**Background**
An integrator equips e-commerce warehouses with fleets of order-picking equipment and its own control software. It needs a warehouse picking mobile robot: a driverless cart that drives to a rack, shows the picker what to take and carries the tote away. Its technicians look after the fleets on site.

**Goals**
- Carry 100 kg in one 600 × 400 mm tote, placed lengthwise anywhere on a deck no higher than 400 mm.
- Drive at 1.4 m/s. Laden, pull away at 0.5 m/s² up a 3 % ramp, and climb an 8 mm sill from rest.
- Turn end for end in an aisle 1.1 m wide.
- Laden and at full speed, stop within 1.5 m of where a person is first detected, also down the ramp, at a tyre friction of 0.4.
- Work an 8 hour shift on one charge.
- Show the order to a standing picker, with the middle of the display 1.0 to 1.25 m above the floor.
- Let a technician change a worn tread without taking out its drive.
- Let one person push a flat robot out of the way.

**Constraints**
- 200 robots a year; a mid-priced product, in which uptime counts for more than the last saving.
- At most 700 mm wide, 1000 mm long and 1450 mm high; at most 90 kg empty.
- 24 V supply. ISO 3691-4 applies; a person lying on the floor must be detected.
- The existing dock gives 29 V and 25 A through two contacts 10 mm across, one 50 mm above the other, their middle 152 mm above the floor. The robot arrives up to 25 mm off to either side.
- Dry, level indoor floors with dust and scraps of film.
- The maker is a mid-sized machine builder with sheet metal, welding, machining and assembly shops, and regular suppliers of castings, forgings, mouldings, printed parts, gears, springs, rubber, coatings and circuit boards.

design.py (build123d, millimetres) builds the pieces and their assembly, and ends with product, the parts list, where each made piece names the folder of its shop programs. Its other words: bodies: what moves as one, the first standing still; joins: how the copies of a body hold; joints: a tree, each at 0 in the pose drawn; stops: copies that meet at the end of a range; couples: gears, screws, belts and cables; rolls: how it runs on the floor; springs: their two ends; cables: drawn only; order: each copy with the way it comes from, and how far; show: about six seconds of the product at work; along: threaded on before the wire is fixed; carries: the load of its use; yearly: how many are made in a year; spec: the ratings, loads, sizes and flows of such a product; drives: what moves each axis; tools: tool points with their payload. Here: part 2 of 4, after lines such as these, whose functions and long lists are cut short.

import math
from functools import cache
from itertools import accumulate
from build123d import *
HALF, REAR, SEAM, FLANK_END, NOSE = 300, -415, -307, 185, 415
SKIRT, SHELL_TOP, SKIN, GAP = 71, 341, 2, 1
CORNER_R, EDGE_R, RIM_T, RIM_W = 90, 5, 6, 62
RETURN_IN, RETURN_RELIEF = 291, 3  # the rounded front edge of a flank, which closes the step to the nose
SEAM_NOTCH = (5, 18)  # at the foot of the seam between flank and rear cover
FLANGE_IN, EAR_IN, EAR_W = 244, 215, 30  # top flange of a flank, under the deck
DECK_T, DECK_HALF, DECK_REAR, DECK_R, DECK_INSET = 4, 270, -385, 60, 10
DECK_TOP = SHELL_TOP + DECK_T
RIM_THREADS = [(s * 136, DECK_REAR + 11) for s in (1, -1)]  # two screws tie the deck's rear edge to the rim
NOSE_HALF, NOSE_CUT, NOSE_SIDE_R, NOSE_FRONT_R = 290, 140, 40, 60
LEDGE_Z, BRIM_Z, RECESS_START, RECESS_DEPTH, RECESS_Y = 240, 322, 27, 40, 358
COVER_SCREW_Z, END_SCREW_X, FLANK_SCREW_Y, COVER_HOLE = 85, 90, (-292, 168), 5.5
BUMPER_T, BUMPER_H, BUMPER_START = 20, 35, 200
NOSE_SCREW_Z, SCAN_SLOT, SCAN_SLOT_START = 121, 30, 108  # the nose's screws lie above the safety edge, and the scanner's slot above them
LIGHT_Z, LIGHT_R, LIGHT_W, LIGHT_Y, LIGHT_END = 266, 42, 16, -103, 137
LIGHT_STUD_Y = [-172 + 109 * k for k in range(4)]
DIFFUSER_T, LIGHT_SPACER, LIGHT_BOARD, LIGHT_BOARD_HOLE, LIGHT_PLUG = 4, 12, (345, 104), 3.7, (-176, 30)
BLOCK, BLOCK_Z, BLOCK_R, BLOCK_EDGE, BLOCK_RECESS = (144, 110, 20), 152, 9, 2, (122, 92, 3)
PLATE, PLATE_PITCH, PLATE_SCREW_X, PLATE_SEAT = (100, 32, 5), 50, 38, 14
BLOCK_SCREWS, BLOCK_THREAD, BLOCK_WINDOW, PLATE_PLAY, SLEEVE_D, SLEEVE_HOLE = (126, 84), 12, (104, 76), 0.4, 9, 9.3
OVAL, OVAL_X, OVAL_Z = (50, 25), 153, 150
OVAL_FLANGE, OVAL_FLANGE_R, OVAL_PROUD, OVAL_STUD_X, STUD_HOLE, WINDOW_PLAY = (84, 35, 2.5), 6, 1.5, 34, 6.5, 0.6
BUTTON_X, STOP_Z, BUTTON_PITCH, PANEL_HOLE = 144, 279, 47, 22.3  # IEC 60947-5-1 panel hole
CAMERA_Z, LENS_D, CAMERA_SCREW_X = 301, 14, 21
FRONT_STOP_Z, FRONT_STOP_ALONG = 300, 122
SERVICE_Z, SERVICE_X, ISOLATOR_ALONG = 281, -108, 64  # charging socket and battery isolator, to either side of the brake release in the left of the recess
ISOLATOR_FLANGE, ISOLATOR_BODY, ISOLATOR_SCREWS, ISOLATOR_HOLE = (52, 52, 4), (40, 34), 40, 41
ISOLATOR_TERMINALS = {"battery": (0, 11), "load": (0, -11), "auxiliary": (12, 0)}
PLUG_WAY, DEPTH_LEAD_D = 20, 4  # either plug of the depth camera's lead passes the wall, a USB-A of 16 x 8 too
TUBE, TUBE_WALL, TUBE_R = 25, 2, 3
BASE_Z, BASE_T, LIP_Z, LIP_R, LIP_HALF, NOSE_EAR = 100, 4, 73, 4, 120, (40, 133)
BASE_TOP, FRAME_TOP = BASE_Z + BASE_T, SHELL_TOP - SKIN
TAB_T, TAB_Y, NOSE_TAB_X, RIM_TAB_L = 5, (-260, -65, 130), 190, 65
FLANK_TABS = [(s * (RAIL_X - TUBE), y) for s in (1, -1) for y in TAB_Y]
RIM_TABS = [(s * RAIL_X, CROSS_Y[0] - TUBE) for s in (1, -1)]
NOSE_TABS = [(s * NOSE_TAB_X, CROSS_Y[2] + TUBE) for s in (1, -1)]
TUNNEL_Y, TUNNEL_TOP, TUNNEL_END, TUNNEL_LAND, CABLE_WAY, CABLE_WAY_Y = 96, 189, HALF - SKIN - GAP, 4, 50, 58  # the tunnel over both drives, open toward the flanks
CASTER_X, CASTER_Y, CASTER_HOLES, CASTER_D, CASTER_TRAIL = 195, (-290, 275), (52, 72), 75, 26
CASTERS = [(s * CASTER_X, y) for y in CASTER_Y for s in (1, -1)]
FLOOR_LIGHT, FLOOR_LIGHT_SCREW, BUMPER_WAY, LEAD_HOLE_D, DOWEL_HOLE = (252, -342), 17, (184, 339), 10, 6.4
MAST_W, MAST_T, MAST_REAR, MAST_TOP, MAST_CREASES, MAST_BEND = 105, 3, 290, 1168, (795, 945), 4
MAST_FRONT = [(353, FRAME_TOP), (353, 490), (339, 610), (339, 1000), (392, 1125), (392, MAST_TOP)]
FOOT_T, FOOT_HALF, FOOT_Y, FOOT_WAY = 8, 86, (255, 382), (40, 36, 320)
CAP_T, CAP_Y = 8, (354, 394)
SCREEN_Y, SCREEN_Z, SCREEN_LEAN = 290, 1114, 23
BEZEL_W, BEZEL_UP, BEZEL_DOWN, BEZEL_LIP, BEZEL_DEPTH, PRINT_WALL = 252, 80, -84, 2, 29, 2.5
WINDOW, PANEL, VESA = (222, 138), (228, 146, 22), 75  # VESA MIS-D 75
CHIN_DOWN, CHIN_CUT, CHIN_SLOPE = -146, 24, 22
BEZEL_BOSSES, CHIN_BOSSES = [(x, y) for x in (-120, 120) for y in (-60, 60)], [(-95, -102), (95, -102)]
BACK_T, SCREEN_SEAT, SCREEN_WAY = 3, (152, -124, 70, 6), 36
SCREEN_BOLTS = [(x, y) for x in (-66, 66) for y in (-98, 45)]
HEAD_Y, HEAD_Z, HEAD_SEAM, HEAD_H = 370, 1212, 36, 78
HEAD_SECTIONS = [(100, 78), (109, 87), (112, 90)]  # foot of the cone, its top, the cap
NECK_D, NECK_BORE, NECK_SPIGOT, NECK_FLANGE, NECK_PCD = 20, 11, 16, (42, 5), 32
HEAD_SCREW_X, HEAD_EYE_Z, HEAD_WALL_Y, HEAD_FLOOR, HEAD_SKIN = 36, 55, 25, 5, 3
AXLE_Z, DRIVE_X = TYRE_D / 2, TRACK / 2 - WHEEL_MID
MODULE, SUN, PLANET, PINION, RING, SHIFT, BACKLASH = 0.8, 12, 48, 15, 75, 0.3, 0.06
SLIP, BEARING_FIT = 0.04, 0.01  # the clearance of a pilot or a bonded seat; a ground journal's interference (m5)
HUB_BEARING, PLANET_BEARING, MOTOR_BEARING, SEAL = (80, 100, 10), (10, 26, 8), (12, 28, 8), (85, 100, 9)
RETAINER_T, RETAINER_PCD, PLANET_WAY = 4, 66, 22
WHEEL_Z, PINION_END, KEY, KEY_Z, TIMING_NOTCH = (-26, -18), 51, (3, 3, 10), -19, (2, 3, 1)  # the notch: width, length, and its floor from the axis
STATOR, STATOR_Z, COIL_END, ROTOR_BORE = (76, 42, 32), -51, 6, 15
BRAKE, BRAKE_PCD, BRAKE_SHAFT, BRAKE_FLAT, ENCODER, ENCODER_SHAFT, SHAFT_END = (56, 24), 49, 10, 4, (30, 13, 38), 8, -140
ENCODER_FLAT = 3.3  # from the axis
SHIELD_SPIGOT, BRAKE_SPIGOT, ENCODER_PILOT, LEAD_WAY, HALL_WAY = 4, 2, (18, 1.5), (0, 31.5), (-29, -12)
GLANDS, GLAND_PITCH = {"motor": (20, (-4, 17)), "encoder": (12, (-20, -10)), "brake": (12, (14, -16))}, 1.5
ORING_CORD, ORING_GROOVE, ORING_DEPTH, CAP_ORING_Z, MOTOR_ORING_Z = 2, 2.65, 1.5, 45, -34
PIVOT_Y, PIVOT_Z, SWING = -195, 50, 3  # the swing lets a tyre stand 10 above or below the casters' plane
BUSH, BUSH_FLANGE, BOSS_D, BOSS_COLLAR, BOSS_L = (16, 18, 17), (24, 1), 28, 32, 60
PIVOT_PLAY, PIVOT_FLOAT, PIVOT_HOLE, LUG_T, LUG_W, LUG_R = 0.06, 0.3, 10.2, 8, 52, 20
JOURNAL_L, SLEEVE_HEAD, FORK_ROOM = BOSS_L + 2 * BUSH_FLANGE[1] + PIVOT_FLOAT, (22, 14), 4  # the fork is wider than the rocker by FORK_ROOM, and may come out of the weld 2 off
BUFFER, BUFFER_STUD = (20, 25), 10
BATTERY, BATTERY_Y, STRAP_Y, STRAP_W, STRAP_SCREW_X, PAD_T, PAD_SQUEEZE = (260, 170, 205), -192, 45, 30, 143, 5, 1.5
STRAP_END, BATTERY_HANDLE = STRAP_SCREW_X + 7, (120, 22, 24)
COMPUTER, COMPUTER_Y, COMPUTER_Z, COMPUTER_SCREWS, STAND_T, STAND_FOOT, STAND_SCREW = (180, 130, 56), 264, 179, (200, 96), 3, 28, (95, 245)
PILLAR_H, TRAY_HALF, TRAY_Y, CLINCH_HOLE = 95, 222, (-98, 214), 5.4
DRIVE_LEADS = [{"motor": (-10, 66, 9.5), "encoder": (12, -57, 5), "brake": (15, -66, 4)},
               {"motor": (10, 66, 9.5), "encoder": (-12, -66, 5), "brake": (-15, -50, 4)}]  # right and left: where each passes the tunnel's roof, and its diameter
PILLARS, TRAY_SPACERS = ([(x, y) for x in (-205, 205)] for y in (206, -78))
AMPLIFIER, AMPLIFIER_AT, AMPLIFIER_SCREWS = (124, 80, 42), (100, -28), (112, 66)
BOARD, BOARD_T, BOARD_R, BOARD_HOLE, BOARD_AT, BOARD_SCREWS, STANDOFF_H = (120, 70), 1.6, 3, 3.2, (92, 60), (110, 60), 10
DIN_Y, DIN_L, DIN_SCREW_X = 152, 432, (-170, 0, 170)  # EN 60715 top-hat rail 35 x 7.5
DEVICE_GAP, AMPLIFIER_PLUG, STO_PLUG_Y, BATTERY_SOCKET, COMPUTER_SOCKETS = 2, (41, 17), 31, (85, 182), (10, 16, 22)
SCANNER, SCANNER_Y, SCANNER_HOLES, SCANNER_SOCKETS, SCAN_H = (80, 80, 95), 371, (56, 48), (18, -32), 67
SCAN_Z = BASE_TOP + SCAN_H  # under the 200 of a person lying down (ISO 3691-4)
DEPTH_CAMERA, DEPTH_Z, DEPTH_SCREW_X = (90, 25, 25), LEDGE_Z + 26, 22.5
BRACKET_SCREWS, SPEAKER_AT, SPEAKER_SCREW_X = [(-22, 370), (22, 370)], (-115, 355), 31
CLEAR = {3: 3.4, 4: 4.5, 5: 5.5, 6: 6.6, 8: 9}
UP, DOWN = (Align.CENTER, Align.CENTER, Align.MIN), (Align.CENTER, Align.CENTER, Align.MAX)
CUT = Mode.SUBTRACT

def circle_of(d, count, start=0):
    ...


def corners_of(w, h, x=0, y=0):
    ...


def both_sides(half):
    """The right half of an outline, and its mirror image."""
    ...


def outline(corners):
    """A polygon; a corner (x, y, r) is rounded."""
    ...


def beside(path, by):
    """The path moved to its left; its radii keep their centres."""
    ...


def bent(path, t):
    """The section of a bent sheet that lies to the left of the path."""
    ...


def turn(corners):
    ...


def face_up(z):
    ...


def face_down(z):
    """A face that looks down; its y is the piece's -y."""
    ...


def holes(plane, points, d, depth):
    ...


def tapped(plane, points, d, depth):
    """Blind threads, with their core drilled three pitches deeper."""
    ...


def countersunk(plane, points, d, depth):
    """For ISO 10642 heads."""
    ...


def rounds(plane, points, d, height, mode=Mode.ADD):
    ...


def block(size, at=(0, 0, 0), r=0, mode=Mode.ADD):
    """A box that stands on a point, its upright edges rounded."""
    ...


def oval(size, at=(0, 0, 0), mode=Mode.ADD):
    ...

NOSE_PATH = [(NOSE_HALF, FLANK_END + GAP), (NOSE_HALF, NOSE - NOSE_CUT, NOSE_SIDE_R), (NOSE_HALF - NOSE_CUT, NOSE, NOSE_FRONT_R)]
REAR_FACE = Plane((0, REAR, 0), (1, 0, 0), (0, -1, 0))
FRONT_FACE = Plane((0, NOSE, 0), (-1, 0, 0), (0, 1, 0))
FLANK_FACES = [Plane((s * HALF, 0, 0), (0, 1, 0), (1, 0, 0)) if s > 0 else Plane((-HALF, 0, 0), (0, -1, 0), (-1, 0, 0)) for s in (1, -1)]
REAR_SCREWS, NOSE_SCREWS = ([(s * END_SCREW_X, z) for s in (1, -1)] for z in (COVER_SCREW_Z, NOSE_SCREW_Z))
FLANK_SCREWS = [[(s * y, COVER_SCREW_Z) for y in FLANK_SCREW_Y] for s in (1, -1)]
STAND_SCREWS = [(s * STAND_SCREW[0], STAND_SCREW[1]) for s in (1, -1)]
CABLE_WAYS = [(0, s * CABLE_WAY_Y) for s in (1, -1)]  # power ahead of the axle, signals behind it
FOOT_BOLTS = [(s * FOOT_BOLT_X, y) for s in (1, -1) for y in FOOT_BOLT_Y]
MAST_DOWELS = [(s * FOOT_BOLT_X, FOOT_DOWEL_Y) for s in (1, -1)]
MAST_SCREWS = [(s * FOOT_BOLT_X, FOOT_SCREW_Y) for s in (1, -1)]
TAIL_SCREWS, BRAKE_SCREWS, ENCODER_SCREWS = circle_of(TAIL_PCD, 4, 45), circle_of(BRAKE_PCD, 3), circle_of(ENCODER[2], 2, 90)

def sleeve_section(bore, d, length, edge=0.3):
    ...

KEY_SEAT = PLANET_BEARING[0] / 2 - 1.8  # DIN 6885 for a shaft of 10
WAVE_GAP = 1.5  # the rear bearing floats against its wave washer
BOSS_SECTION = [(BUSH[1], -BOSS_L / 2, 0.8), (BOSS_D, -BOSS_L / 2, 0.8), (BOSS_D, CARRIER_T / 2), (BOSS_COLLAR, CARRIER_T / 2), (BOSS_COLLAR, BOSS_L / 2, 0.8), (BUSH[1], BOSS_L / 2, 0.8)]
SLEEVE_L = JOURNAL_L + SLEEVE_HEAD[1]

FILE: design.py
PIVOT_SLEEVE_SECTION = [(PIVOT_HOLE, 0, 0.3), (BUSH[0] - PIVOT_PLAY, 0, 0.5), (BUSH[0] - PIVOT_PLAY, JOURNAL_L), (SLEEVE_HEAD[0] - PIVOT_PLAY, JOURNAL_L, 0.5),
                        (SLEEVE_HEAD[0] - PIVOT_PLAY, SLEEVE_L, 0.5), (PIVOT_HOLE, SLEEVE_L, 0.3)]


def make_pivot_boss():
    with BuildPart() as boss:
        turn(BOSS_SECTION)
    return boss.part


def make_pivot_sleeve():
    """Goes in through the outer lug, and is clamped to the inner one. The rocker's bushes run on it, and its shoulder sets their float."""
    with BuildPart() as sleeve:
        turn(PIVOT_SLEEVE_SECTION)
    return sleeve.part


def ring(bore, d, height):
    with BuildPart() as part:
        rounds(Plane.XY, [(0, 0)], d, height)
        rounds(Plane.XY, [(0, 0)], bore, height, CUT)
    return part.part


# ================================================================== covers and deck
def rear_path(inset=0):
    return beside([(-HALF, SEAM - GAP / 2), (-HALF, REAR, CORNER_R), (HALF, REAR, CORNER_R), (HALF, SEAM - GAP / 2)], inset)


BUTTONS = [(BUTTON_X, STOP_Z - k * BUTTON_PITCH) for k in range(3)]
OVALS = [(s * OVAL_X, OVAL_Z) for s in (1, -1)]
CAMERA_SCREWS = [(s * CAMERA_SCREW_X, 0) for s in (1, -1)]
REAR_INSIDE = REAR_FACE.offset(-SKIN)


@cache
def make_rear_cover():
    with BuildPart() as cover:
        extrude(face_up(SKIRT) * bent(rear_path(), SKIN), SHELL_TOP - RIM_T - SKIRT)
        with BuildSketch(REAR_FACE):
            with Locations(*OVALS):
                SlotOverall(*OVAL)
            with Locations((0, BLOCK_Z)):
                RectangleRounded(*BLOCK_WINDOW, 8)
        extrude(amount=-SKIN, mode=CUT)
        holes(REAR_FACE, BUTTONS, PANEL_HOLE, SKIN)
        holes(REAR_FACE, [(0, CAMERA_Z)], LENS_D + 0.5, SKIN)
        holes(REAR_FACE, [(x, CAMERA_Z) for x, _ in CAMERA_SCREWS], CLEAR[3], SKIN)
        holes(REAR_FACE, corners_of(*BLOCK_SCREWS, 0, BLOCK_Z), CLEAR[5], SKIN)
        holes(REAR_FACE, REAR_SCREWS, COVER_HOLE, SKIN)
    return cover.part


def rear_rim_blank():
    with BuildPart() as blank:
        extrude(face_up(SHELL_TOP - RIM_T) * bent(rear_path(), RIM_W), RIM_T)
        holes(face_up(SHELL_TOP), RIM_TABS, CLEAR[6], RIM_T)
        holes(face_up(SHELL_TOP), RIM_THREADS, 5, RIM_T)
    return blank.part


def make_rear_rim():
    with BuildPart() as rim:
        add(rear_rim_blank())
        top = rim.faces().sort_by(Axis.Z)[-1].outer_wire().edges()
        fillet([e for e in top if abs(e.center().X) > HALF - CORNER_R / 3 - 1 and e.center().Y < SEAM - GAP or e.center().Y < REAR + 1], EDGE_R)
    return rim.part


def light_shape(width):
    """The U of the flank light, about its middle line; x runs along the robot."""
    with BuildSketch() as sketch:
        with Locations((LIGHT_Y, 0)):
            Circle(LIGHT_R + width / 2)
            Circle(LIGHT_R - width / 2, mode=CUT)
            Rectangle(2 * LIGHT_R, 4 * LIGHT_R, align=(Align.MIN, Align.CENTER), mode=CUT)
        for y in (LIGHT_R, -LIGHT_R):
            with Locations((LIGHT_Y, y)):
                Rectangle(LIGHT_END - LIGHT_W / 2 - LIGHT_Y, width, align=(Align.MIN, Align.CENTER))
            with Locations((LIGHT_END - LIGHT_W / 2, y)):
                Circle(width / 2)
    return sketch.sketch


@cache
def make_right_flank():
    start, half = SEAM + GAP / 2, EAR_W / 2
    ears = [c for y in TAB_Y for c in ((FLANGE_IN, y - half, 3), (EAR_IN, y - half, 6), (EAR_IN, y + half, 6), (FLANGE_IN, y + half, 3))]
    with BuildPart() as flank:
        extrude(Plane.XZ.offset(-start) * bent([(HALF, SKIRT), (HALF, SHELL_TOP, EDGE_R), (FLANGE_IN, SHELL_TOP)], SKIN), FLANK_END - start, dir=(0, 1, 0))
        extrude(face_up(FRAME_TOP) * outline([(FLANGE_IN + 5, start), (FLANGE_IN, start), *ears, (FLANGE_IN, FLANK_END), (FLANGE_IN + 5, FLANK_END)]), SKIN)
        block((2 * SKIN, EDGE_R, SHELL_TOP - EDGE_R - SKIRT), (HALF - SKIN, FLANK_END - EDGE_R / 2, SKIRT), mode=CUT)
        extrude(face_up(SKIRT) * bent([(HALF, FLANK_END - 2 * EDGE_R), (HALF, FLANK_END, EDGE_R), (RETURN_IN, FLANK_END)], SKIN), SHELL_TOP - EDGE_R - RETURN_RELIEF - SKIRT)
        block((SKIN, *SEAM_NOTCH), (HALF - SKIN / 2, start + SEAM_NOTCH[0] / 2, SKIRT), mode=CUT)
        holes(face_up(SHELL_TOP), FLANK_TABS[:3], CLEAR[6], SKIN)
        holes(FLANK_FACES[0], FLANK_SCREWS[0], COVER_HOLE, SKIN)
        extrude(FLANK_FACES[0] * Pos(0, LIGHT_Z) * light_shape(LIGHT_W), SKIN, dir=(-1, 0, 0), mode=CUT)
    return flank.part


def make_left_flank():
    with BuildPart() as flank:
        add(mirror(make_right_flank(), Plane.YZ, mode=Mode.PRIVATE))
    return flank.part


LIGHT_STUDS = [(y, 0) for y in LIGHT_STUD_Y]


def diffuser_outline():
    half, first, last = LIGHT_R + LIGHT_W / 2 + 6, LIGHT_STUD_Y[0] - 10, LIGHT_STUD_Y[-1] + 10
    return outline([(first, -half, 40), (last, -half, 10), (last, half, 10), (first, half, 40)])


def make_diffuser():
    with BuildPart() as diffuser:
        extrude(diffuser_outline(), -DIFFUSER_T)
        extrude(light_shape(LIGHT_W - WINDOW_PLAY), SKIN, dir=(0, 0, 1))
        holes(Plane.XY, LIGHT_STUDS, STUD_HOLE, DIFFUSER_T)
    return diffuser.part


LIGHT_BOARD_X = (LIGHT_STUD_Y[0] + LIGHT_STUD_Y[-1]) / 2


def make_light_board():
    with BuildPart() as board:
        block((*LIGHT_BOARD, BOARD_T), (LIGHT_BOARD_X, 0, 0), BOARD_R)
        holes(face_up(BOARD_T), LIGHT_STUDS, LIGHT_BOARD_HOLE, BOARD_T)
    return board.part


OVAL_STUDS = [(s * OVAL_STUD_X, 0) for s in (1, -1)]


def make_oval_window():
    with BuildPart() as window:
        block(OVAL_FLANGE, (0, 0, -OVAL_FLANGE[2]), OVAL_FLANGE_R)
        oval((OVAL[0] - WINDOW_PLAY, OVAL[1] - WINDOW_PLAY, OVAL_PROUD))
        holes(Plane.XY, OVAL_STUDS, STUD_HOLE, OVAL_FLANGE[2])
    return window.part


PLATE_AT = [(0, s * PLATE_PITCH / 2) for s in (1, -1)]
PLATE_SCREWS = [(s * PLATE_SCREW_X, 0) for s in (1, -1)]
PLATE_R = 5


def make_contact_block():
    with BuildPart() as contact_block:
        block(BLOCK, r=BLOCK_R)
        fillet(contact_block.faces().sort_by(Axis.Z)[-1].edges(), BLOCK_EDGE)
        block(BLOCK_RECESS, (0, 0, BLOCK[2] - BLOCK_RECESS[2]), PLATE_R, CUT)
        for _, y in PLATE_AT:
            block((PLATE[0] + PLATE_PLAY, PLATE[1] + PLATE_PLAY, PLATE[2]), (0, y, PLATE_SEAT), PLATE_R + PLATE_PLAY / 2, CUT)
            holes(face_up(PLATE_SEAT), [(x, y) for x, _ in PLATE_SCREWS], SLEEVE_HOLE, PLATE_SEAT)
        tapped(face_down(0), corners_of(*BLOCK_SCREWS), 5, BLOCK_THREAD)
    return contact_block.part


CONTACT_SLEEVE_SECTION = sleeve_section(6.2, SLEEVE_D, PLATE_SEAT, 0.2)


def make_contact_sleeve():
    """Carries the screw's clamping and the charging current through the plastic block."""
    with BuildPart() as sleeve:
        turn(CONTACT_SLEEVE_SECTION)
    return sleeve.part


def make_contact_plate():
    with BuildPart() as plate:
        block(PLATE, r=PLATE_R)
        countersunk(face_up(PLATE[2]), PLATE_SCREWS, 6, PLATE[2])
    return plate.part


FACET = Plane((NOSE_HALF, NOSE - NOSE_CUT, 0), (-1, 1, 0), (1, 1, 0))  # the nose's right cut-off corner
on_facet = lambda along, inward: tuple(FACET.from_local_coords((along, 0, -inward)))[:2]
on_the_left = lambda plane: Plane((-plane.origin.X, plane.origin.Y, plane.origin.Z), (-1, -1, 0), (-1, 1, 0))
RECESS_END = on_facet(0, RECESS_DEPTH)[0] + on_facet(0, RECESS_DEPTH)[1] - RECESS_Y
RECESS_PATH = [on_facet(RECESS_START, SKIN), (*on_facet(RECESS_START, RECESS_DEPTH), 3), (RECESS_END, RECESS_Y, 5)]
BUMPER_SCREWS = [FACET.shift_origin(FACET.from_local_coords((x, SKIRT + BUMPER_H / 2, 0))) for x in (45, 145)]
BUMPER_SCREWS += [on_the_left(p) for p in BUMPER_SCREWS]
BUMPER_LEAD = FACET.shift_origin(FACET.from_local_coords((120, SKIRT + BUMPER_H / 2 - 4, 0)))
in_recess = lambda along, z: Plane(FACET.from_local_coords((along, z, -RECESS_DEPTH)), FACET.x_dir, FACET.z_dir)
FRONT_STOP = in_recess(FRONT_STOP_ALONG, FRONT_STOP_Z)
RELEASE, ISOLATOR = on_the_left(FRONT_STOP), on_the_left(in_recess(ISOLATOR_ALONG, SERVICE_Z))
SERVICE, DEPTH_WAY = (Plane((x, RECESS_Y, z), (-1, 0, 0), (0, 1, 0)) for x, z in ((SERVICE_X, SERVICE_Z), (0, DEPTH_Z)))
ISOLATOR_NUTS = corners_of(ISOLATOR_SCREWS, ISOLATOR_SCREWS)


@cache
def make_nose_cover():
    with BuildPart() as cover:
        extrude(face_up(SKIRT) * bent(both_sides(NOSE_PATH), SKIN), FRAME_TOP - SKIRT)
        for start, z in ((RECESS_START, LEDGE_Z), (SCAN_SLOT_START, SCAN_Z - SCAN_SLOT / 2)):  # the recess; and the slot through which the scanner looks ahead and to both sides
            extrude(face_up(z) * outline(both_sides([on_facet(start, 10), on_facet(start, -10), (NOSE_HALF, NOSE + 10)])), FRAME_TOP - z, mode=CUT)
        holes(FRONT_FACE, NOSE_SCREWS, COVER_HOLE, SKIN)
        for plane in BUMPER_SCREWS:
            holes(plane, [(0, 0)], COVER_HOLE, SKIN)
        holes(BUMPER_LEAD, [(0, 0)], LEAD_HOLE_D, SKIN)
    return cover.part


def nose_strip(start, low, high):
    with BuildPart() as strip:
        extrude(face_up(low) * bent(both_sides([on_facet(start, 0), NOSE_PATH[2]]), SKIN), high - low)
    return strip.part


def make_nose_brim():
    return nose_strip(RECESS_START, BRIM_Z, FRAME_TOP)


def make_nose_band():
    """Closes the nose between the scanner's slot and the ledge; its seams are ground flush."""
    return nose_strip(SCAN_SLOT_START, SCAN_Z + SCAN_SLOT / 2, LEDGE_Z)


def make_nose_ledge():
    inside, behind = beside(both_sides(NOSE_PATH), SKIN), beside(both_sides(RECESS_PATH), SKIN + 4)
    with BuildPart() as ledge:
        extrude(face_up(LEDGE_Z - SKIN) * outline(both_sides([behind[2][:2], behind[1][:2], behind[0][:2], inside[2]])), SKIN)
        holes(face_up(LEDGE_Z), BRACKET_SCREWS, CLEAR[4], SKIN)
    return ledge.part


def make_nose_wall():
    with BuildPart() as wall:
        extrude(face_up(LEDGE_Z) * bent(both_sides(RECESS_PATH), SKIN), FRAME_TOP - LEDGE_Z)
        block((2 * FOOT_HALF + 6, 10, FRAME_TOP - BRIM_Z + 2), (0, RECESS_Y, BRIM_Z - 2), mode=CUT)
        for plane in (FRONT_STOP, RELEASE, SERVICE):
            holes(plane, [(0, 0)], PANEL_HOLE, SKIN)
        holes(ISOLATOR, [(0, 0)], ISOLATOR_HOLE, SKIN)
        holes(ISOLATOR, ISOLATOR_NUTS, CLINCH_HOLE, SKIN)
        holes(DEPTH_WAY, [(0, 0)], PLUG_WAY, SKIN)
    return wall.part


MAST_NOTCH = MAST_W / 2 + 4


def make_nose_top():
    with BuildPart() as top:
        notch = [(MAST_NOTCH, MAST_FRONT[0][0] + 4, 3), (MAST_NOTCH, FLANK_END + GAP, 3)]
        extrude(face_up(FRAME_TOP) * outline(both_sides([*notch, *NOSE_PATH])), SKIN)
        holes(face_up(SHELL_TOP), NOSE_TABS, CLEAR[6], SKIN)
        holes(face_up(SHELL_TOP), MAST_SCREWS, CLEAR[8], SKIN)
    return top.part


DECK_SCREWS = FLANK_TABS + RIM_TABS + NOSE_TABS + RIM_THREADS


def make_deck():
    nose, notch = beside(both_sides(NOSE_PATH), DECK_INSET), MAST_W / 2 + GAP
    with BuildPart() as deck:
        extrude(face_up(SHELL_TOP) * outline(both_sides([(DECK_HALF, DECK_REAR, DECK_R), (DECK_HALF, FLANK_END - 6, 10), (nose[0][0], FLANK_END + 6, 10), nose[1], nose[2],
                                                         (notch, nose[2][1], 5), (notch, MAST_REAR - GAP, 1)])), DECK_T)
        countersunk(face_up(DECK_TOP), DECK_SCREWS, 5, DECK_T)
        holes(face_up(DECK_TOP), MAST_SCREWS, CLEAR[6], DECK_T)
    return deck.part


def make_deck_pad():
    with BuildPart() as pad:
        block((2 * EAR_IN - 20, TUBE - 2 * TUBE_R, SKIN), r=3)
    return pad.part


# ================================================================== mast, screen and head
SCREEN = Plane((0, SCREEN_Y, SCREEN_Z), (1, 0, 0), (0, -math.cos(math.radians(SCREEN_LEAN)), math.sin(math.radians(SCREEN_LEAN))))
BACK_Z = -BEZEL_DEPTH - BACK_T
SEAT_BACK = BACK_Z - SCREEN_SEAT[3]
KNEE = tuple(SCREEN.from_local_coords((0, SCREEN_SEAT[1], SEAT_BACK)))[1:]  # where the mast's rear face meets the screen seat
MAST_BACK = [KNEE, (KNEE[0], MAST_CREASES[1]), (MAST_REAR, MAST_CREASES[0]), (MAST_REAR, FRAME_TOP)]
MAST_INSIDE = MAST_W - 2 * MAST_T
CONCAVE, CONVEX = (MAST_BEND,), (MAST_BEND + MAST_T,)


def make_mast_cheek():
    top = (KNEE[0] + (MAST_TOP - KNEE[1]) * math.tan(math.radians(SCREEN_LEAN)), MAST_TOP)
    with BuildPart() as cheek:
        extrude(outline([*MAST_BACK, *MAST_FRONT, top]), MAST_T)
    return cheek.part


def mast_skin(path, radii):
    with BuildPart() as skin:
        extrude(Plane.YZ * bent([(*p, *r) for p, r in zip(path, [(), *radii, ()])], MAST_T), MAST_INSIDE / 2, both=True)
    return skin.part


def make_mast_rear():
    return mast_skin(MAST_BACK, [CONVEX, CONCAVE])


def make_mast_front():
    return mast_skin(MAST_FRONT, [CONVEX, CONCAVE, CONCAVE, CONVEX])


def make_mast_foot():
    with BuildPart() as foot:
        block((2 * FOOT_HALF, FOOT_Y[1] - FOOT_Y[0], FOOT_T), (0, sum(FOOT_Y) / 2, 0), 8)
        block((*FOOT_WAY[:2], FOOT_T), (0, FOOT_WAY[2], 0), 8, CUT)
        countersunk(face_up(FOOT_T), FOOT_BOLTS, 8, FOOT_T)
        holes(face_up(FOOT_T), MAST_DOWELS, DOWEL_HOLE, FOOT_T)
        holes(face_up(FOOT_T), MAST_SCREWS, CLEAR[8], FOOT_T)
    return foot.part


def make_mast_cap():
    with BuildPart() as cap:
        block((MAST_W, CAP_Y[1] - CAP_Y[0], CAP_T), (0, sum(CAP_Y) / 2, 0), 2)
        holes(face_up(CAP_T), [(0, HEAD_Y)], NECK_SPIGOT + 0.3, CAP_T)
    return cap.part


NECK_L, NECK_SCREWS = HEAD_Z - MAST_TOP - CAP_T, circle_of(NECK_PCD, 3, 270)
NECK_SECTION = [(NECK_BORE, -CAP_T, 0.5), (NECK_SPIGOT, -CAP_T, 0.5), (NECK_SPIGOT, 0), (NECK_D, 0), (NECK_D, NECK_L - NECK_FLANGE[1]), (NECK_FLANGE[0], NECK_L - NECK_FLANGE[1], 1),
                (NECK_FLANGE[0], NECK_L, 0.3), (NECK_BORE, NECK_L, 0.5)]


def make_neck():
    with BuildPart() as neck:
        turn(NECK_SECTION)
        holes(face_up(NECK_L), NECK_SCREWS, 3, NECK_FLANGE[1])
    return neck.part


VESA_HOLES = corners_of(VESA, VESA)


def make_screen_seat():
    width, low, high, t = SCREEN_SEAT
    with BuildPart() as seat:
        block((width, high - low, t), (0, (low + high) / 2, 0), 10)
        holes(face_up(t), [(0, 0)], SCREEN_WAY, t)
        holes(face_up(t), VESA_HOLES, 10, t)
        holes(face_up(t), SCREEN_BOLTS, CLEAR[5], t)
    return seat.part


def chin_corners(inset=0, top=BEZEL_DOWN - GAP / 2, r=0):
    half = BEZEL_W / 2
    return beside([(0, CHIN_DOWN), (half - CHIN_CUT, CHIN_DOWN, 8), (half, CHIN_DOWN + CHIN_CUT, 8), (half, top + 1)], inset)[1:3] + [(half - inset, top - inset, r)]


def make_screen_back():
    with BuildPart() as back:
        extrude(outline(both_sides(chin_corners(top=BEZEL_UP, r=5))), BACK_T)
        holes(face_up(BACK_T), [(0, 0)], SCREEN_WAY, BACK_T)
        holes(face_up(BACK_T), VESA_HOLES, CLEAR[4], BACK_T)
        holes(face_up(BACK_T), SCREEN_BOLTS, 6.4, BACK_T)
        holes(face_up(BACK_T), BEZEL_BOSSES + CHIN_BOSSES, CLEAR[3], BACK_T)
    return back.part


def make_bezel():
    half, height, middle = BEZEL_W / 2, BEZEL_UP - BEZEL_DOWN, (BEZEL_UP + BEZEL_DOWN) / 2
    with BuildPart() as bezel:
        extrude(face_up(-BEZEL_DEPTH) * outline(both_sides([(half, BEZEL_DOWN), (half, BEZEL_UP, 5)])), BEZEL_DEPTH + BEZEL_LIP)
        fillet(bezel.faces().sort_by(Axis.Z)[-1].edges(), 1.5)
        block((BEZEL_W - 2 * PRINT_WALL, height - 2 * PRINT_WALL, BEZEL_DEPTH), (0, middle, -BEZEL_DEPTH), 2.5, CUT)
        block((*WINDOW, BEZEL_LIP), r=2, mode=CUT)
        rounds(face_up(-BEZEL_DEPTH), BEZEL_BOSSES, 9, BEZEL_DEPTH)
        rounds(face_up(-BEZEL_DEPTH), BEZEL_BOSSES, 4, 8, CUT)
    return bezel.part


def chin_body(inset):
    top = BEZEL_DOWN - GAP / 2
    with BuildPart() as body:
        extrude(face_up(-BEZEL_DEPTH) * outline(both_sides(chin_corners(inset))), BEZEL_DEPTH + BEZEL_LIP)
        slope = Plane((0, top, BEZEL_LIP), (1, 0, 0), (0, -math.sin(math.radians(CHIN_SLOPE)), math.cos(math.radians(CHIN_SLOPE))))
        split(bisect_by=slope.offset(-inset), keep=Keep.BOTTOM)
    return body.part


def make_chin():
    with BuildPart() as chin:
        add(chin_body(0))
        add(chin_body(PRINT_WALL), mode=CUT)
        rounds(face_up(-BEZEL_DEPTH), CHIN_BOSSES, 9, 21.5)
        add(chin_body(0), mode=Mode.INTERSECT)
        rounds(face_up(-BEZEL_DEPTH), CHIN_BOSSES, 4, 8, CUT)
    return chin.part


HEAD_SCREWS = [(s * HEAD_SCREW_X, 0) for s in (1, -1)]
HEAD_EYE = Plane((0, HEAD_WALL_Y, HEAD_EYE_Z), (-1, 0, 0), (0, 1, 0))


def head_section(z, size, inset=0):
    with BuildSketch(face_up(z)) as sketch:
        Ellipse(size[0] / 2 - inset, size[1] / 2 - inset)
    return sketch.sketch

def make_head_base():
    foot, top, cap = HEAD_SECTIONS
    with BuildPart() as base:
        loft([head_section(0, foot), head_section(HEAD_SEAM, top)])
        loft([head_section(HEAD_FLOOR, foot, PRINT_WALL), head_section(HEAD_SEAM - 4, cap, 6)], mode=CUT)
        extrude(head_section(HEAD_SEAM, cap, HEAD_SKIN + 0.3), 3)  # the lip that centres the cap
        extrude(head_section(HEAD_SEAM - 4, cap, 6), 7, mode=CUT)
        block((54, 3, HEAD_EYE_Z + 10), (0, HEAD_WALL_Y + 1.5, 1), 1)  # the camera's wall
        rounds(face_up(1), HEAD_SCREWS, 9, HEAD_H - HEAD_SKIN - 1)
        holes(face_up(HEAD_H - HEAD_SKIN), HEAD_SCREWS, 4, 8)
        holes(HEAD_EYE.offset(3), [(0, 0)], LENS_D + 1, 3)
        holes(HEAD_EYE.offset(3), CAMERA_SCREWS, CLEAR[3], 3)
        holes(face_up(HEAD_FLOOR), [(0, 0)], NECK_BORE + 1, HEAD_FLOOR)
        holes(face_up(HEAD_FLOOR), NECK_SCREWS, CLEAR[3], HEAD_FLOOR)
    return base.part


def make_head_cap():
    size, height = HEAD_SECTIONS[2], HEAD_H - HEAD_SEAM
    with BuildPart() as cap:
        extrude(head_section(HEAD_SEAM, size), height)
        fillet(cap.faces().sort_by(Axis.Z)[-1].edges(), 4)
        extrude(head_section(HEAD_SEAM, size, HEAD_SKIN), height - HEAD_SKIN, mode=CUT)
        holes(face_up(HEAD_H), HEAD_SCREWS, CLEAR[3], HEAD_SKIN)
        rounds(HEAD_EYE, [(0, 0)], 26, size[1] / 2, CUT)  # the camera looks ahead
    return cap.part


BATTERY_Z = BASE_TOP + SKIN
STRAP_TOP = BATTERY_Z + BATTERY[2] + PAD_T - PAD_SQUEEZE + SKIN


def make_battery_tray():
    out, half = BATTERY[1] / 2 + 0.5 + SKIN, BATTERY[0] / 2
    with BuildPart() as tray:
        extrude(Plane.YZ * bent([(-out, 25), (-out, 0, 2 + SKIN), (out, 0, 2 + SKIN), (out, 25)], SKIN), half, both=True)
        block((2 * STRAP_END, 2 * STRAP_Y + STRAP_W, SKIN), r=5)
        block((BATTERY[0] - 70, BATTERY[1] - 60, SKIN), r=15, mode=CUT)
        holes(face_up(SKIN), corners_of(2 * STRAP_SCREW_X, 2 * STRAP_Y), CLEAR[4], SKIN)
    return tray.part


def make_battery_strap():
    leg, top = BATTERY[0] / 2 + 1 + SKIN, STRAP_TOP - BASE_TOP
    with BuildPart() as strap:
        extrude(Plane.XZ * bent(both_sides([(STRAP_END, 2 * SKIN), (leg, 2 * SKIN, 2), (leg, top, 2 + SKIN)]), SKIN), STRAP_W / 2, both=True)
        holes(face_up(2 * SKIN), [(s * STRAP_SCREW_X, 0) for s in (1, -1)], CLEAR[4], SKIN)
    return strap.part


def make_battery_pad():
    with BuildPart() as pad:
        block((BATTERY[0] - 30, STRAP_W - 2, PAD_T), r=3)
    return pad.part


AMPLIFIERS = [(s * AMPLIFIER_AT[0], AMPLIFIER_AT[1]) for s in (1, -1)]
BOARDS = [(s * BOARD_AT[0], BOARD_AT[1]) for s in (1, -1)]
TRAY_NUTS = [p for a in AMPLIFIERS for p in corners_of(*AMPLIFIER_SCREWS, *a)] + [(x, DIN_Y) for x in DIN_SCREW_X]
STANDOFFS = [p for b in BOARDS for p in corners_of(*BOARD_SCREWS, *b)]


def make_electronics_tray():
    with BuildPart() as tray:
        extrude(Plane.XZ.offset(-TRAY_Y[0]) * bent([(-TRAY_HALF, 18), (-TRAY_HALF, 0, 2 + SKIN), (TRAY_HALF, 0, 2 + SKIN), (TRAY_HALF, 18)], SKIN), TRAY_Y[1] - TRAY_Y[0], dir=(0, 1, 0))
        holes(face_up(SKIN), CABLE_WAYS, CABLE_WAY, SKIN)
        holes(face_up(SKIN), TRAY_NUTS, CLINCH_HOLE, SKIN)
        holes(face_up(SKIN), STANDOFFS, 4.2, SKIN)
        holes(face_up(SKIN), PILLARS + TRAY_SPACERS, CLEAR[4], SKIN)
    return tray.part


COMPUTER_FACE = Plane((0, COMPUTER_Y, COMPUTER_Z), (-1, 0, 0), (0, 1, 0))
COMPUTER_FEET = corners_of(*COMPUTER_SCREWS)


def make_computer_stand():
    """Holds the computer upright, sockets on top; with the nose off, the two slide out to the side."""
    path = [(COMPUTER_Y - STAND_FOOT, BASE_TOP), (COMPUTER_Y, BASE_TOP, 2 * STAND_T), (COMPUTER_Y, COMPUTER_Z + COMPUTER_SCREWS[1] / 2 + 10)]
    with BuildPart() as stand:
        extrude(Plane.YZ * bent(path, STAND_T), COMPUTER_SCREWS[0] / 2 + 10, both=True)
        holes(face_up(BASE_TOP + STAND_T), STAND_SCREWS, CLEAR[4], STAND_T)
        holes(COMPUTER_FACE, COMPUTER_FEET, CLINCH_HOLE, STAND_T)
    return stand.part


DEPTH_BACK = NOSE - SKIN - 1 - DEPTH_CAMERA[2]
DEPTH_FACE = Plane((0, DEPTH_BACK, DEPTH_Z), (-1, 0, 0), (0, 1, 0))
DEPTH_SCREWS = [(s * DEPTH_SCREW_X, 0) for s in (1, -1)]


def make_camera_bracket():
    with BuildPart() as bracket:
        extrude(Plane.YZ * bent([(BRACKET_SCREWS[0][1] - 9, LEDGE_Z), (DEPTH_BACK, LEDGE_Z, 2 + SKIN), (DEPTH_BACK, DEPTH_Z + 14)], SKIN), 34, both=True)
        holes(face_up(LEDGE_Z + SKIN), BRACKET_SCREWS, CLINCH_HOLE, SKIN)
        holes(DEPTH_FACE, DEPTH_SCREWS, CLEAR[3], SKIN)
        holes(DEPTH_FACE, [(0, 0)], 16, SKIN)
    return bracket.part


def make_controller_board():
    with BuildPart() as board:
        block((*BOARD, BOARD_T), r=BOARD_R)
        holes(face_up(BOARD_T), corners_of(*BOARD_SCREWS), BOARD_HOLE, BOARD_T)
    return board.part


def make_fuse_board():
    return make_controller_board()


# ================================================================== standard parts
def hexagon(across, z, height, mode=Mode.ADD):
    extrude(face_up(z) * outline(circle_of(across / math.cos(math.pi / 6), 6)), height, mode=mode)


def shank(d, length):
    return [(0, -length), (d, -length, min(0.12 * d, 0.6))]


@cache
def cap_screw(d, length):  # ISO 4762
    head, key = {3: (5.5, 2.5), 4: (7, 3), 5: (8.5, 4), 6: (10, 5), 8: (13, 6), 10: (16, 8)}[d]
    with BuildPart() as screw:
        turn([*shank(d, length), (d, 0), (head, 0), (head, d, 0.08 * d), (0, d)])
        hexagon(key, 0.45 * d, d, CUT)
    return screw.part


@cache
def button_screw(d, length):  # ISO 7380
    head, height, key = 1.9 * d, 0.55 * d, {3: 2, 4: 2.5, 5: 3}[d]
    with BuildPart() as screw:
        turn([*shank(d, length), (d, 0), (0, 0)])
        with BuildSketch(Plane.XZ):
            with BuildLine():
                Polyline((0.38 * d, height), (0, height), (0, 0), (head / 2, 0), (head / 2, 0.15 * height))
                RadiusArc((head / 2, 0.15 * height), (0.38 * d, height), -d)
            make_face()
        revolve(axis=Axis.Z)
        hexagon(key, 0.4 * height, height, CUT)
    return screw.part


@cache
def flat_screw(d, length):  # ISO 10642
    with BuildPart() as screw:
        turn([*shank(d, length), (d, -0.62 * d), (2.24 * d, 0), (0, 0)])
        hexagon({4: 2.5, 5: 3, 6: 4, 8: 5}[d], -0.44 * d, d, CUT)
    return screw.part


@cache
def nut(d):  # ISO 7040, with a nylon insert
    across, height, collar = {3: (5.5, 2.4, 1.6), 6: (10, 5.2, 1.8), 8: (13, 6.8, 2.4), 10: (16, 8.4, 3)}[d]
    with BuildPart() as part:
        hexagon(across, 0, height)
        rounds(face_up(height), [(0, 0)], 0.9 * across, collar)
        rounds(Plane.XY, [(0, 0)], d, 2 * height, CUT)
    return part.part


@cache
def clinch_nut(d):
    body, neck = {4: (7.9, 5.4), 5: (8.7, 6.4)}[d]
    with BuildPart() as part:
        turn([(d, -0.9), (neck, -0.9), (neck, 0), (body, 0), (body, 2), (d, 2)])
    return part.part


@cache
def pin(d, length, edge=0.6):
    with BuildPart() as part:
        turn([(0, 0), (d, 0, edge), (d, length, edge), (0, length)])
    return part.part


def weld_stud(length):  # ISO 13918 PT, M3
    with BuildPart() as stud:
        turn([(0, 0), (4.7, 0), (4.7, 0.7), (3, 0.7), (3, length, 0.3), (0, length)])
    return stud.part


def ring_terminal():
    with BuildPart() as part:
        rounds(Plane.XY, [(0, 0)], 12, 1)
        block((22, 7, 1), (-11, 0, 0))
        rounds(Plane.YZ.offset(-24), [(0, 3.5)], 7, 10)
        holes(face_up(1), [(0, 0)], 6.4, 1)
    return part.part


def insert():
    with BuildPart() as part:
        turn([(3, -6), (4, -6), (4, 0), (3, 0)])
    return part.part


def bearing_rings(size):
    bore, d, width = size
    split_d = bore + 0.32 * (d - bore)
    return ring(bore, split_d, width), ring(split_d + 0.6, d, width)


def oring(d):
    with BuildPart() as part:
        Torus(d / 2 - ORING_DEPTH + ORING_CORD / 2, ORING_CORD / 2)
    return part.part


def lip_seal():
    bore, d, width = SEAL
    with BuildPart() as seal:
        turn([(bore + 3, 0), (d + 0.2, 0), (d + 0.2, width), (d - 3, width), (d - 3, 1.5), (bore + 5, 1.5), (bore + 4, width - 2), (bore - 0.4, width - 3), (bore - 0.4, width - 4), (bore + 2, 2)])
    return seal.part


def wave_washer():
    """Three waves of strip 0.3 thick, drawn 0.2 into the end shield that they press on."""
    rise = (WAVE_GAP - 0.1) / 2
    edges = [Edge.make_spline([Vector(x, y, rise - 0.2 + rise * math.cos(k * math.pi / 4)) for k, (x, y) in enumerate(circle_of(d, 24))], periodic=True) for d in (22.5, 27.5)]
    with BuildPart() as part:
        add(Solid.extrude(Face.make_surface_from_curves(*edges), (0, 0, 0.3)))
    return part.part


def parallel_key():
    with BuildPart() as key:
        with BuildSketch(Plane((KEY_SEAT, 0, KEY_Z), (0, 0, 1), (1, 0, 0))):
            SlotOverall(KEY[2], KEY[0])
        extrude(amount=KEY[1])
    return key.part


def gland(d):
    across, length = {12: (15, 22), 20: (24, 28)}[d]
    with BuildPart() as part:
        turn([(0, -8), (d, -8), (d, 5.5), (1.11 * across, 5.5), (1.11 * across, length - 5), (0.8 * across, length), (0, length)])
        hexagon(across, 0, 3.5)
        holes(face_up(length), [(0, 0)], d / 2 + 0.2, length + 8)
    return part.part


def grommet(at, *names):
    with BuildPart() as part:
        turn([(0, -2), (CABLE_WAY + 2, -2), (CABLE_WAY + 2, 0), (CABLE_WAY, 0), (CABLE_WAY, SKIN), (CABLE_WAY + 6, SKIN), (CABLE_WAY + 6, SKIN + 2), (0, SKIN + 2)])
        for x, y, d in (leads[name] for leads in DRIVE_LEADS for name in names):
            holes(face_up(SKIN + 2), [(x - at[0], y - at[1])], d, SKIN + 4)
    return part.part


def split_grommet():
    """Opens at its slit, and is closed round the lead once the plug has passed."""
    with BuildPart() as part:
        turn([(DEPTH_LEAD_D, -SKIN - 2), (PLUG_WAY + 2, -SKIN - 2), (PLUG_WAY + 2, -SKIN), (PLUG_WAY, -SKIN), (PLUG_WAY, 0), (PLUG_WAY + 6, 0), (PLUG_WAY + 6, 2), (DEPTH_LEAD_D, 2)])
        block((0.4, PLUG_WAY, SKIN + 4), (0, -PLUG_WAY / 2, -SKIN - 2), mode=CUT)
    return part.part


def cable_bush():
    with BuildPart() as part:
        turn([(LEAD_HOLE_D - 3, -BASE_T), (LEAD_HOLE_D + 0.2, -BASE_T, 0.5), (LEAD_HOLE_D + 0.2, 0), (LEAD_HOLE_D + 4, 0), (LEAD_HOLE_D + 4, 1.5), (LEAD_HOLE_D - 3, 1.5, 0.8)])
    return part.part


def flanged_bush():
    (bore, d, length), (flange, t) = BUSH, BUSH_FLANGE
    with BuildPart() as part:
        turn([(bore, t - length), (d + 0.05, t - length, 0.4), (d + 0.05, 0), (flange, 0), (flange, t), (bore, t, 0.5)])
    return part.part


def buffer():
    with BuildPart() as part:
        turn([(0, -BUFFER[1]), (BUFFER[0], -BUFFER[1], 1), (BUFFER[0], 0), (6, 0), (6, BUFFER_STUD, 0.5), (0, BUFFER_STUD)])
    return part.part


def pillar(height, thread):
    with BuildPart() as part:
        hexagon(8, 0, height)
        rounds(face_up(-6), [(0, 0)], 4, 6)
        holes(face_up(height), [(0, 0)], 4, thread)
    return part.part


# ================================================================== bought units
def stator():
    d, bore, stack = STATOR
    with BuildPart() as part:
        turn([(bore, 0), (bore + 3, 0), (bore + 3, COIL_END, 1.5), (d - 6, COIL_END, 1.5), (d - 6, 0), (d - 0.06, 0), (d - 0.06, -stack), (d - 6, -stack), (d - 6, -stack - COIL_END, 1.5),
              (bore + 3, -stack - COIL_END, 1.5), (bore + 3, -stack), (bore, -stack)])
        with Locations(face_up(-stack)), PolarLocations(bore / 2 + 1, 12):  # the slots' openings
            Box(3, 2, stack, align=UP, mode=CUT)
    return part.part


def rotor():
    with BuildPart() as part:
        turn([(ROTOR_BORE, 0), (STATOR[1] - 1, 0), (STATOR[1] - 1, -STATOR[2]), (ROTOR_BORE, -STATOR[2])])
        with Locations(face_up(-STATOR[2])), PolarLocations(STATOR[1] / 2 - 1, 8):  # between the eight magnets
            Box(5, 2.5, STATOR[2], align=UP, mode=CUT)
    return part.part


def brake_body():
    (d, length), (pilot, deep) = BRAKE, ENCODER_PILOT
    with BuildPart() as part:
        turn([(14, BRAKE_SPIGOT), (PLANET_WAY - SLIP, BRAKE_SPIGOT, 0.4), (PLANET_WAY - SLIP, 0), (d, 0), (d, -length, 1), (pilot, -length, 0.3), (pilot, deep + 0.5 - length), (12, deep + 0.5 - length),
              (12, -13), (20, -13), (20, -7.5), (41, -7.5), (41, -2.5), (20, -2.5), (20, -0.5), (14, -0.5)])
        holes(Plane.XY, BRAKE_SCREWS, CLEAR[3], length)
        rounds(face_up(-length), ENCODER_SCREWS, 3, 8, CUT)
    return part.part


def d_bore(d, flat, depth):
    with BuildSketch() as bore:
        Circle(d / 2)
        with Locations((flat + SLIP, 0)):
            Rectangle(4, d, align=(Align.MIN, Align.CENTER), mode=CUT)
    extrude(bore.sketch, -depth, mode=CUT)


def brake_disc():
    with BuildPart() as part:
        turn([(0, -1), (18, -1), (18, -3), (40, -3), (40, -7), (18, -7), (18, -12), (0, -12)])
        d_bore(BRAKE_SHAFT, BRAKE_FLAT, 12)
    return part.part


def encoder_body():
    (d, length, pcd), (_, (x, y)) = ENCODER, GLANDS["encoder"]
    with BuildPart() as part:
        rounds(face_down(0), [(0, 0)], d, length)
        block((9, pcd + 8, 2), (0, 0, -2), 4)
        block((14, 14, 7), (x + 3, y + 1, -length), 1)  # its keyed socket
        rounds(Plane.XY, [(0, 0)], ENCODER_PILOT[0] - SLIP, ENCODER_PILOT[1])
        holes(face_up(ENCODER_PILOT[1]), [(0, 0)], 14, ENCODER_PILOT[1] + 6)
        holes(face_up(-5), [(0, 0)], 26, 6.5)
        holes(Plane.XY, ENCODER_SCREWS, CLEAR[3], 2)
    return part.part


def encoder_disc():
    with BuildPart() as part:
        turn([(0, 0), (13, 0), (13, -7), (25, -7), (25, -8), (13, -8), (13, -10), (0, -10)])
        d_bore(ENCODER_SHAFT, ENCODER_FLAT, 10)
    return part.part


def caster_plate():
    with BuildPart() as part:
        block((CASTER_HOLES[0] + 20, CASTER_HOLES[1] + 20, 3), (0, 0, -3), 8)
        rounds(face_up(-10), [(0, 0)], 58, 7)
        rounds(face_up(-16), [(0, 0)], 16, 6)
        rounds(face_up(-19), [(0, 0)], 30, 3)
        holes(Plane.XY, corners_of(*CASTER_HOLES), CLEAR[8], 3)
    return part.part


CASTER_AXLE = CASTER_D / 2 - BASE_Z


def caster_fork():
    leg = outline([(24, -15.9), (-24, -15.9), (-CASTER_TRAIL - 11, CASTER_AXLE - 10, 8), (-CASTER_TRAIL + 9, CASTER_AXLE - 10, 8)])
    with BuildPart() as part:
        rounds(face_up(-15.95), [(0, 0)], 62, 5.9)
        holes(face_up(-10), [(0, 0)], 16.1, 6)
        for x in (16, -19):
            extrude(Plane.YZ.offset(x) * leg, 3)
        rounds(Plane.YZ.offset(-19), [(-CASTER_TRAIL, CASTER_AXLE)], 10, 38)
        rounds(Plane.YZ.offset(19), [(-CASTER_TRAIL, CASTER_AXLE)], 15, 4)
        rounds(Plane.YZ.offset(-23), [(-CASTER_TRAIL, CASTER_AXLE)], 15, 4)
    return part.part


def caster_wheel():
    r = CASTER_D / 2
    with BuildPart() as part:
        revolve(Plane.XZ * outline([(5.03, -15.9), (11, -15.9), (11, -8), (26, -8), (26, -13), (r, -13, 5), (r, 13, 5), (26, 13), (26, 8), (11, 8), (11, 15.9), (5.03, 15.9)]), Axis.Z)
    return part.part


def battery():
    (span, width, rise), front = BATTERY_HANDLE, Plane((0, BATTERY[1] / 2, BATTERY_SOCKET[1]), (-1, 0, 0), (0, 1, 0))
    with BuildPart() as part:
        block(BATTERY, r=8)
        chamfer(part.faces().sort_by(Axis.Z)[0].edges(), 2.5)
        block((span - 16, 56, 14), (0, 0, BATTERY[2] - 14), 10, CUT)  # room for the fingers under its handle
        extrude(Plane.XZ * bent(both_sides([(span / 2, BATTERY[2]), (span / 2, BATTERY[2] + rise, 14)]), 8), width / 2, both=True)
        with Locations(front), Locations((-BATTERY_SOCKET[0], 0)):  # keyed 50 A power socket
            Box(37, 16, 14, align=UP)
        rounds(front, [(BATTERY_SOCKET[0], 0)], 14, 10)  # M12 CAN socket
    return part.part


def computer():
    w, d, h = COMPUTER
    with BuildPart() as part:
        block(COMPUTER, r=4)
        block((COMPUTER_SCREWS[0] + 16, COMPUTER_SCREWS[1] + 16, 2), r=4)
        with Locations((0, 0, h)), GridLocations(10, 0, 16, 1):
            Box(6, d, 10, align=DOWN, mode=CUT)
        with Locations((0, d / 2, COMPUTER_SOCKETS[2])), GridLocations(COMPUTER_SOCKETS[1], 0, COMPUTER_SOCKETS[0], 1):
            Box(12, 6, 10, mode=CUT)
        holes(face_up(2), COMPUTER_FEET, CLEAR[4], 2)
    return part.part


def amplifier():
    w, d, h = AMPLIFIER
    with BuildPart() as part:
        block((w, d, 3), r=3)
        block((w - 26, d - 6, 12), (0, 0, 3))
        block((62, 50, 4), (0, 0, 15))
        with Locations((0, 0, 19)), GridLocations(6, 0, 11, 1):  # heat sink
            Box(2, 50, h - 19, align=UP)
        rounds(face_up(15), [(0, -31)], 11, 20)  # link capacitor
        for x, y in corners_of(*[2 * p for p in AMPLIFIER_PLUG]):  # keyed plugs: motor and encoder at one end, supply and bus at the other
            block((12, 26, 14), (x, y, 15), 1)
        block((24, 8, 14), (0, STO_PLUG_Y, 15), 1)  # keyed plug: quick stop and safe torque off
        holes(face_up(3), corners_of(*AMPLIFIER_SCREWS), CLEAR[4], 3)
    return part.part


def din_rail():
    with BuildPart() as part:
        extrude(Plane.YZ * bent([(-17.5, 6.5), (-13.5, 6.5), (-13.5, 0), (13.5, 0), (13.5, 6.5), (17.5, 6.5)], 1), DIN_L / 2, both=True)
        holes(face_up(1), [(x, 0) for x in DIN_SCREW_X], CLEAR[4], 1)
    return part.part


def terminal_spot(size, side, k):
    width, length, _, _, ways = size
    return width * ((k + 0.5) / ways - 0.5), side * (length / 4 + 11)


@cache
def rail_device(size):
    """A housing for the top-hat rail, with its terminals on the shoulders and its two catches."""
    width, length, shoulder, height, ways = size
    catch = [(16.5, 7.5), (16.5, 18), (17.5, 18), (17.5, 6.5), (16.9, 6.5), (17.5, 4.5), (18.7, 4.5), (18.7, 18), (19.7, 18), (19.7, 7.5)]
    with BuildPart() as part:
        extrude(Plane.YZ * outline(both_sides([*catch, (length / 2, 7.5), (length / 2, shoulder), (22, shoulder), (22, height)])), width / 2, both=True)
        holes(face_up(shoulder), [terminal_spot(size, side, k) for side in (1, -1) for k in range(ways)], 7.2, 4)
    return part.part


def switch_body(bezel, height, stem):
    with BuildPart() as part:
        turn([(0, -48), (21, -48), (21, -16), (22, -16), (22, 0), (bezel, 0), (bezel, height, 1), (stem + 0.1, height), (stem + 0.1, 0), (0, 0)])
        with Locations((0, 0, -48)), GridLocations(9, 9, 2, 2):  # terminals
            Box(3, 1, 6, align=DOWN)
    return part.part


def mushroom():
    with BuildPart() as part:
        revolve(Plane.XZ * outline([(0, 4), (9, 4), (9, 15), (20.5, 19), (20.5, 29, 4), (0, 31)]), Axis.Z)
    return part.part


def key_knob():
    with BuildPart() as part:
        rounds(Plane.XY, [(0, 0)], 23, 10)
        block((3, 20, 18), (0, 0, 10), 1)
    return part.part


def isolator():
    (d, depth), t = ISOLATOR_BODY, ISOLATOR_FLANGE[2]
    with BuildPart() as part:
        block(ISOLATOR_FLANGE, r=5)
        turn([(0, -depth), (d, -depth, 1), (d, 0), (0, 0)])
        holes(face_up(t), [(0, 0)], 12.1, 10)
        holes(face_up(t), ISOLATOR_NUTS, CLEAR[4], t)
        rounds(face_up(-depth), ISOLATOR_TERMINALS.values(), 7.2, 4, CUT)
    return part.part


def isolator_knob():
    t = ISOLATOR_FLANGE[2]
    with BuildPart() as part:
        turn([(0, t - 10), (12, t - 10), (12, t + 0.1), (42, t + 0.1), (42, t + 6, 1), (0, t + 6)])
        block((11, 40, 18), (0, 0, t + 6), 4)
        rounds(Plane.YZ.offset(-6), [(10, t + 16)], 8, 12, CUT)  # a padlock here bars the knob when it is off
    return part.part


def service_socket():
    with BuildPart() as part:
        turn([(0, -30), (21, -30), (21, -16), (22, -16), (22, 0), (29, 0), (29, 5, 1), (18, 5), (18, -12), (0, -12)])
        rounds(face_up(-12), [(-4, 0), (4, 0)], 3, 11)
        block((3, 3, 17), (0, 8.5, -12))  # its key
    return part.part


def panel_nut():
    with BuildPart() as part:
        hexagon(26, 0, 5)
        rounds(Plane.XY, [(0, 0)], 22, 5, CUT)
    return part.part


def camera():
    with BuildPart() as part:
        block((50, 22, 12), (0, 0, -12), 3)
        rounds(Plane.XY, [(0, 0)], LENS_D, 3)
        holes(Plane.XY, CAMERA_SCREWS, 3, 9)
    return part.part


def range_sensor():
    with BuildPart() as part:
        block((2 * OVAL_STUD_X + 10, 14, 2), (0, 0, -2), 4)
        block((42, 14, 16), (0, 0, -16), 4)
        holes(Plane.XY, [(-10, 0), (10, 0)], 10, 2)
        holes(Plane.XY, OVAL_STUDS, CLEAR[3], 2)
    return part.part


def scanner():
    (w, d, h), (pitch, back) = SCANNER, SCANNER_SOCKETS
    with BuildPart() as part:
        block((w, d, SCAN_H - 17), r=8)
        turn([(0, SCAN_H - 17), (62, SCAN_H - 17), (72, SCAN_H + 17), (74, SCAN_H + 17), (74, h, 2), (0, h)])
        block((3 * pitch, 16, h), (0, back, 0), 3)  # the spine behind the window, with three keyed sockets
        holes(face_up(h), [(k * pitch, back) for k in (-1, 0, 1)], 10, 4)
        rounds(Plane.XY, corners_of(*SCANNER_HOLES), 5, 10, CUT)
    return part.part


def depth_camera():
    with BuildPart() as part:
        oval(DEPTH_CAMERA)
        holes(face_up(DEPTH_CAMERA[2]), [(x, 0) for x in (-32, -15, 18, 32)], 10, 1)
        rounds(Plane.XY, DEPTH_SCREWS, 3, 6, CUT)
    return part.part


def touch_panel():
    with BuildPart() as part:
        block(PANEL, (0, 0, -PANEL[2]), 2)
        rounds(face_up(-BEZEL_DEPTH), VESA_HOLES, 10, BEZEL_DEPTH - PANEL[2])
        rounds(face_up(-BEZEL_DEPTH), VESA_HOLES, 4, 10, CUT)
        block((26, 12, 4), (0, 0, -PANEL[2] - 4), 1)  # sockets
    return part.part


def floor_light():
    with BuildPart() as part:
        block((18, 2 * FLOOR_LIGHT_SCREW + 10, 3), (0, 0, -3), 5)
        turn([(0, -3), (18, -3), (18, -14, 2), (0, -14)])
        holes(Plane.XY, [(0, s * FLOOR_LIGHT_SCREW) for s in (1, -1)], CLEAR[3], 3)
    return part.part


def speaker():
    with BuildPart() as part:
        block((2 * SPEAKER_SCREW_X + 10, 12, 2), r=4)
        turn([(0, 0), (50, 0), (50, 4), (30, 14), (30, 24, 1), (0, 24)])
        with Locations(Plane.XY):
            Cone(22, 8, 8, align=UP, mode=CUT)
        holes(face_up(2), [(s * SPEAKER_SCREW_X, 0) for s in (1, -1)], CLEAR[3], 2)
    return part.part


def antenna():
    with BuildPart() as part:
        block((36, 10, 1), r=1)
    return part.part


def safety_edge():
    path = both_sides([(NOSE_HALF, BUMPER_START), *NOSE_PATH[1:]])
    with BuildPart() as part:
        extrude(face_up(SKIRT) * bent(beside(path, -BUMPER_T), BUMPER_T), BUMPER_H)
        outer = beside(path, -BUMPER_T)
        skin = Face(bent(outer, 0.1).faces()[0].outer_wire())
        fillet([e for e in part.edges().filter_by(Axis.Z, reverse=True) if skin.distance_to((*tuple(e @ 0.5)[:2], 0)) < 0.05], 8)
        for plane in BUMPER_SCREWS:
            rounds(plane, [(0, 0)], 4, 9, CUT)
    return part.part


# ================================================================== where things stand
FLIP, HALF_TURN = Rot(180, 0, 0), Rot(0, 0, 180)
SIDES = [Location(), HALF_TURN]
DRIVES = [Plane((s * DRIVE_X, 0, AXLE_Z), (0, 1, 0), (s, 0, 0)).location for s in (1, -1)]  # the left drive is the right one, turned over
SUN_PHASE = Rot(0, 0, 180 / SUN)
ROCKERS = [Plane.YZ.offset(x).location for x, _ in CASTERS[:2]]
PIVOTS = [at * Pos(PIVOT_Y, PIVOT_Z) for at in ROCKERS]
BOLTED_PIVOTS = [PIVOTS[0], PIVOTS[1] * Rot(0, 180, 0)]  # z points outward
PIVOT_WASHER, M6_WASHER = (10.5, 20, 2), (6.4, 12, 1.6)
LIGHTS = [Plane((s * (HALF - SKIN), 0, LIGHT_Z), (0, 1, 0), (s, 0, 0)).location for s in (1, -1)]
LIGHT_BOARD_Z = -DIFFUSER_T - LIGHT_SPACER - BOARD_T
WINDOWS = [REAR_INSIDE.location * Pos(*p) for p in OVALS]
CONTACTS = REAR_FACE.location * Pos(0, BLOCK_Z)
SWITCHES = [*[REAR_FACE.location * Pos(*p) for p in BUTTONS], FRONT_STOP.location, RELEASE.location]  # stop, key, reset, front stop, brake release
HEAD = Pos(0, HEAD_Y, HEAD_Z)
EYES = [REAR_INSIDE.location * Pos(0, CAMERA_Z), HEAD * HEAD_EYE.location]
ALONG_X, ALONG_Y = Rot(0, 90, 0), Rot(90, 0, 0)
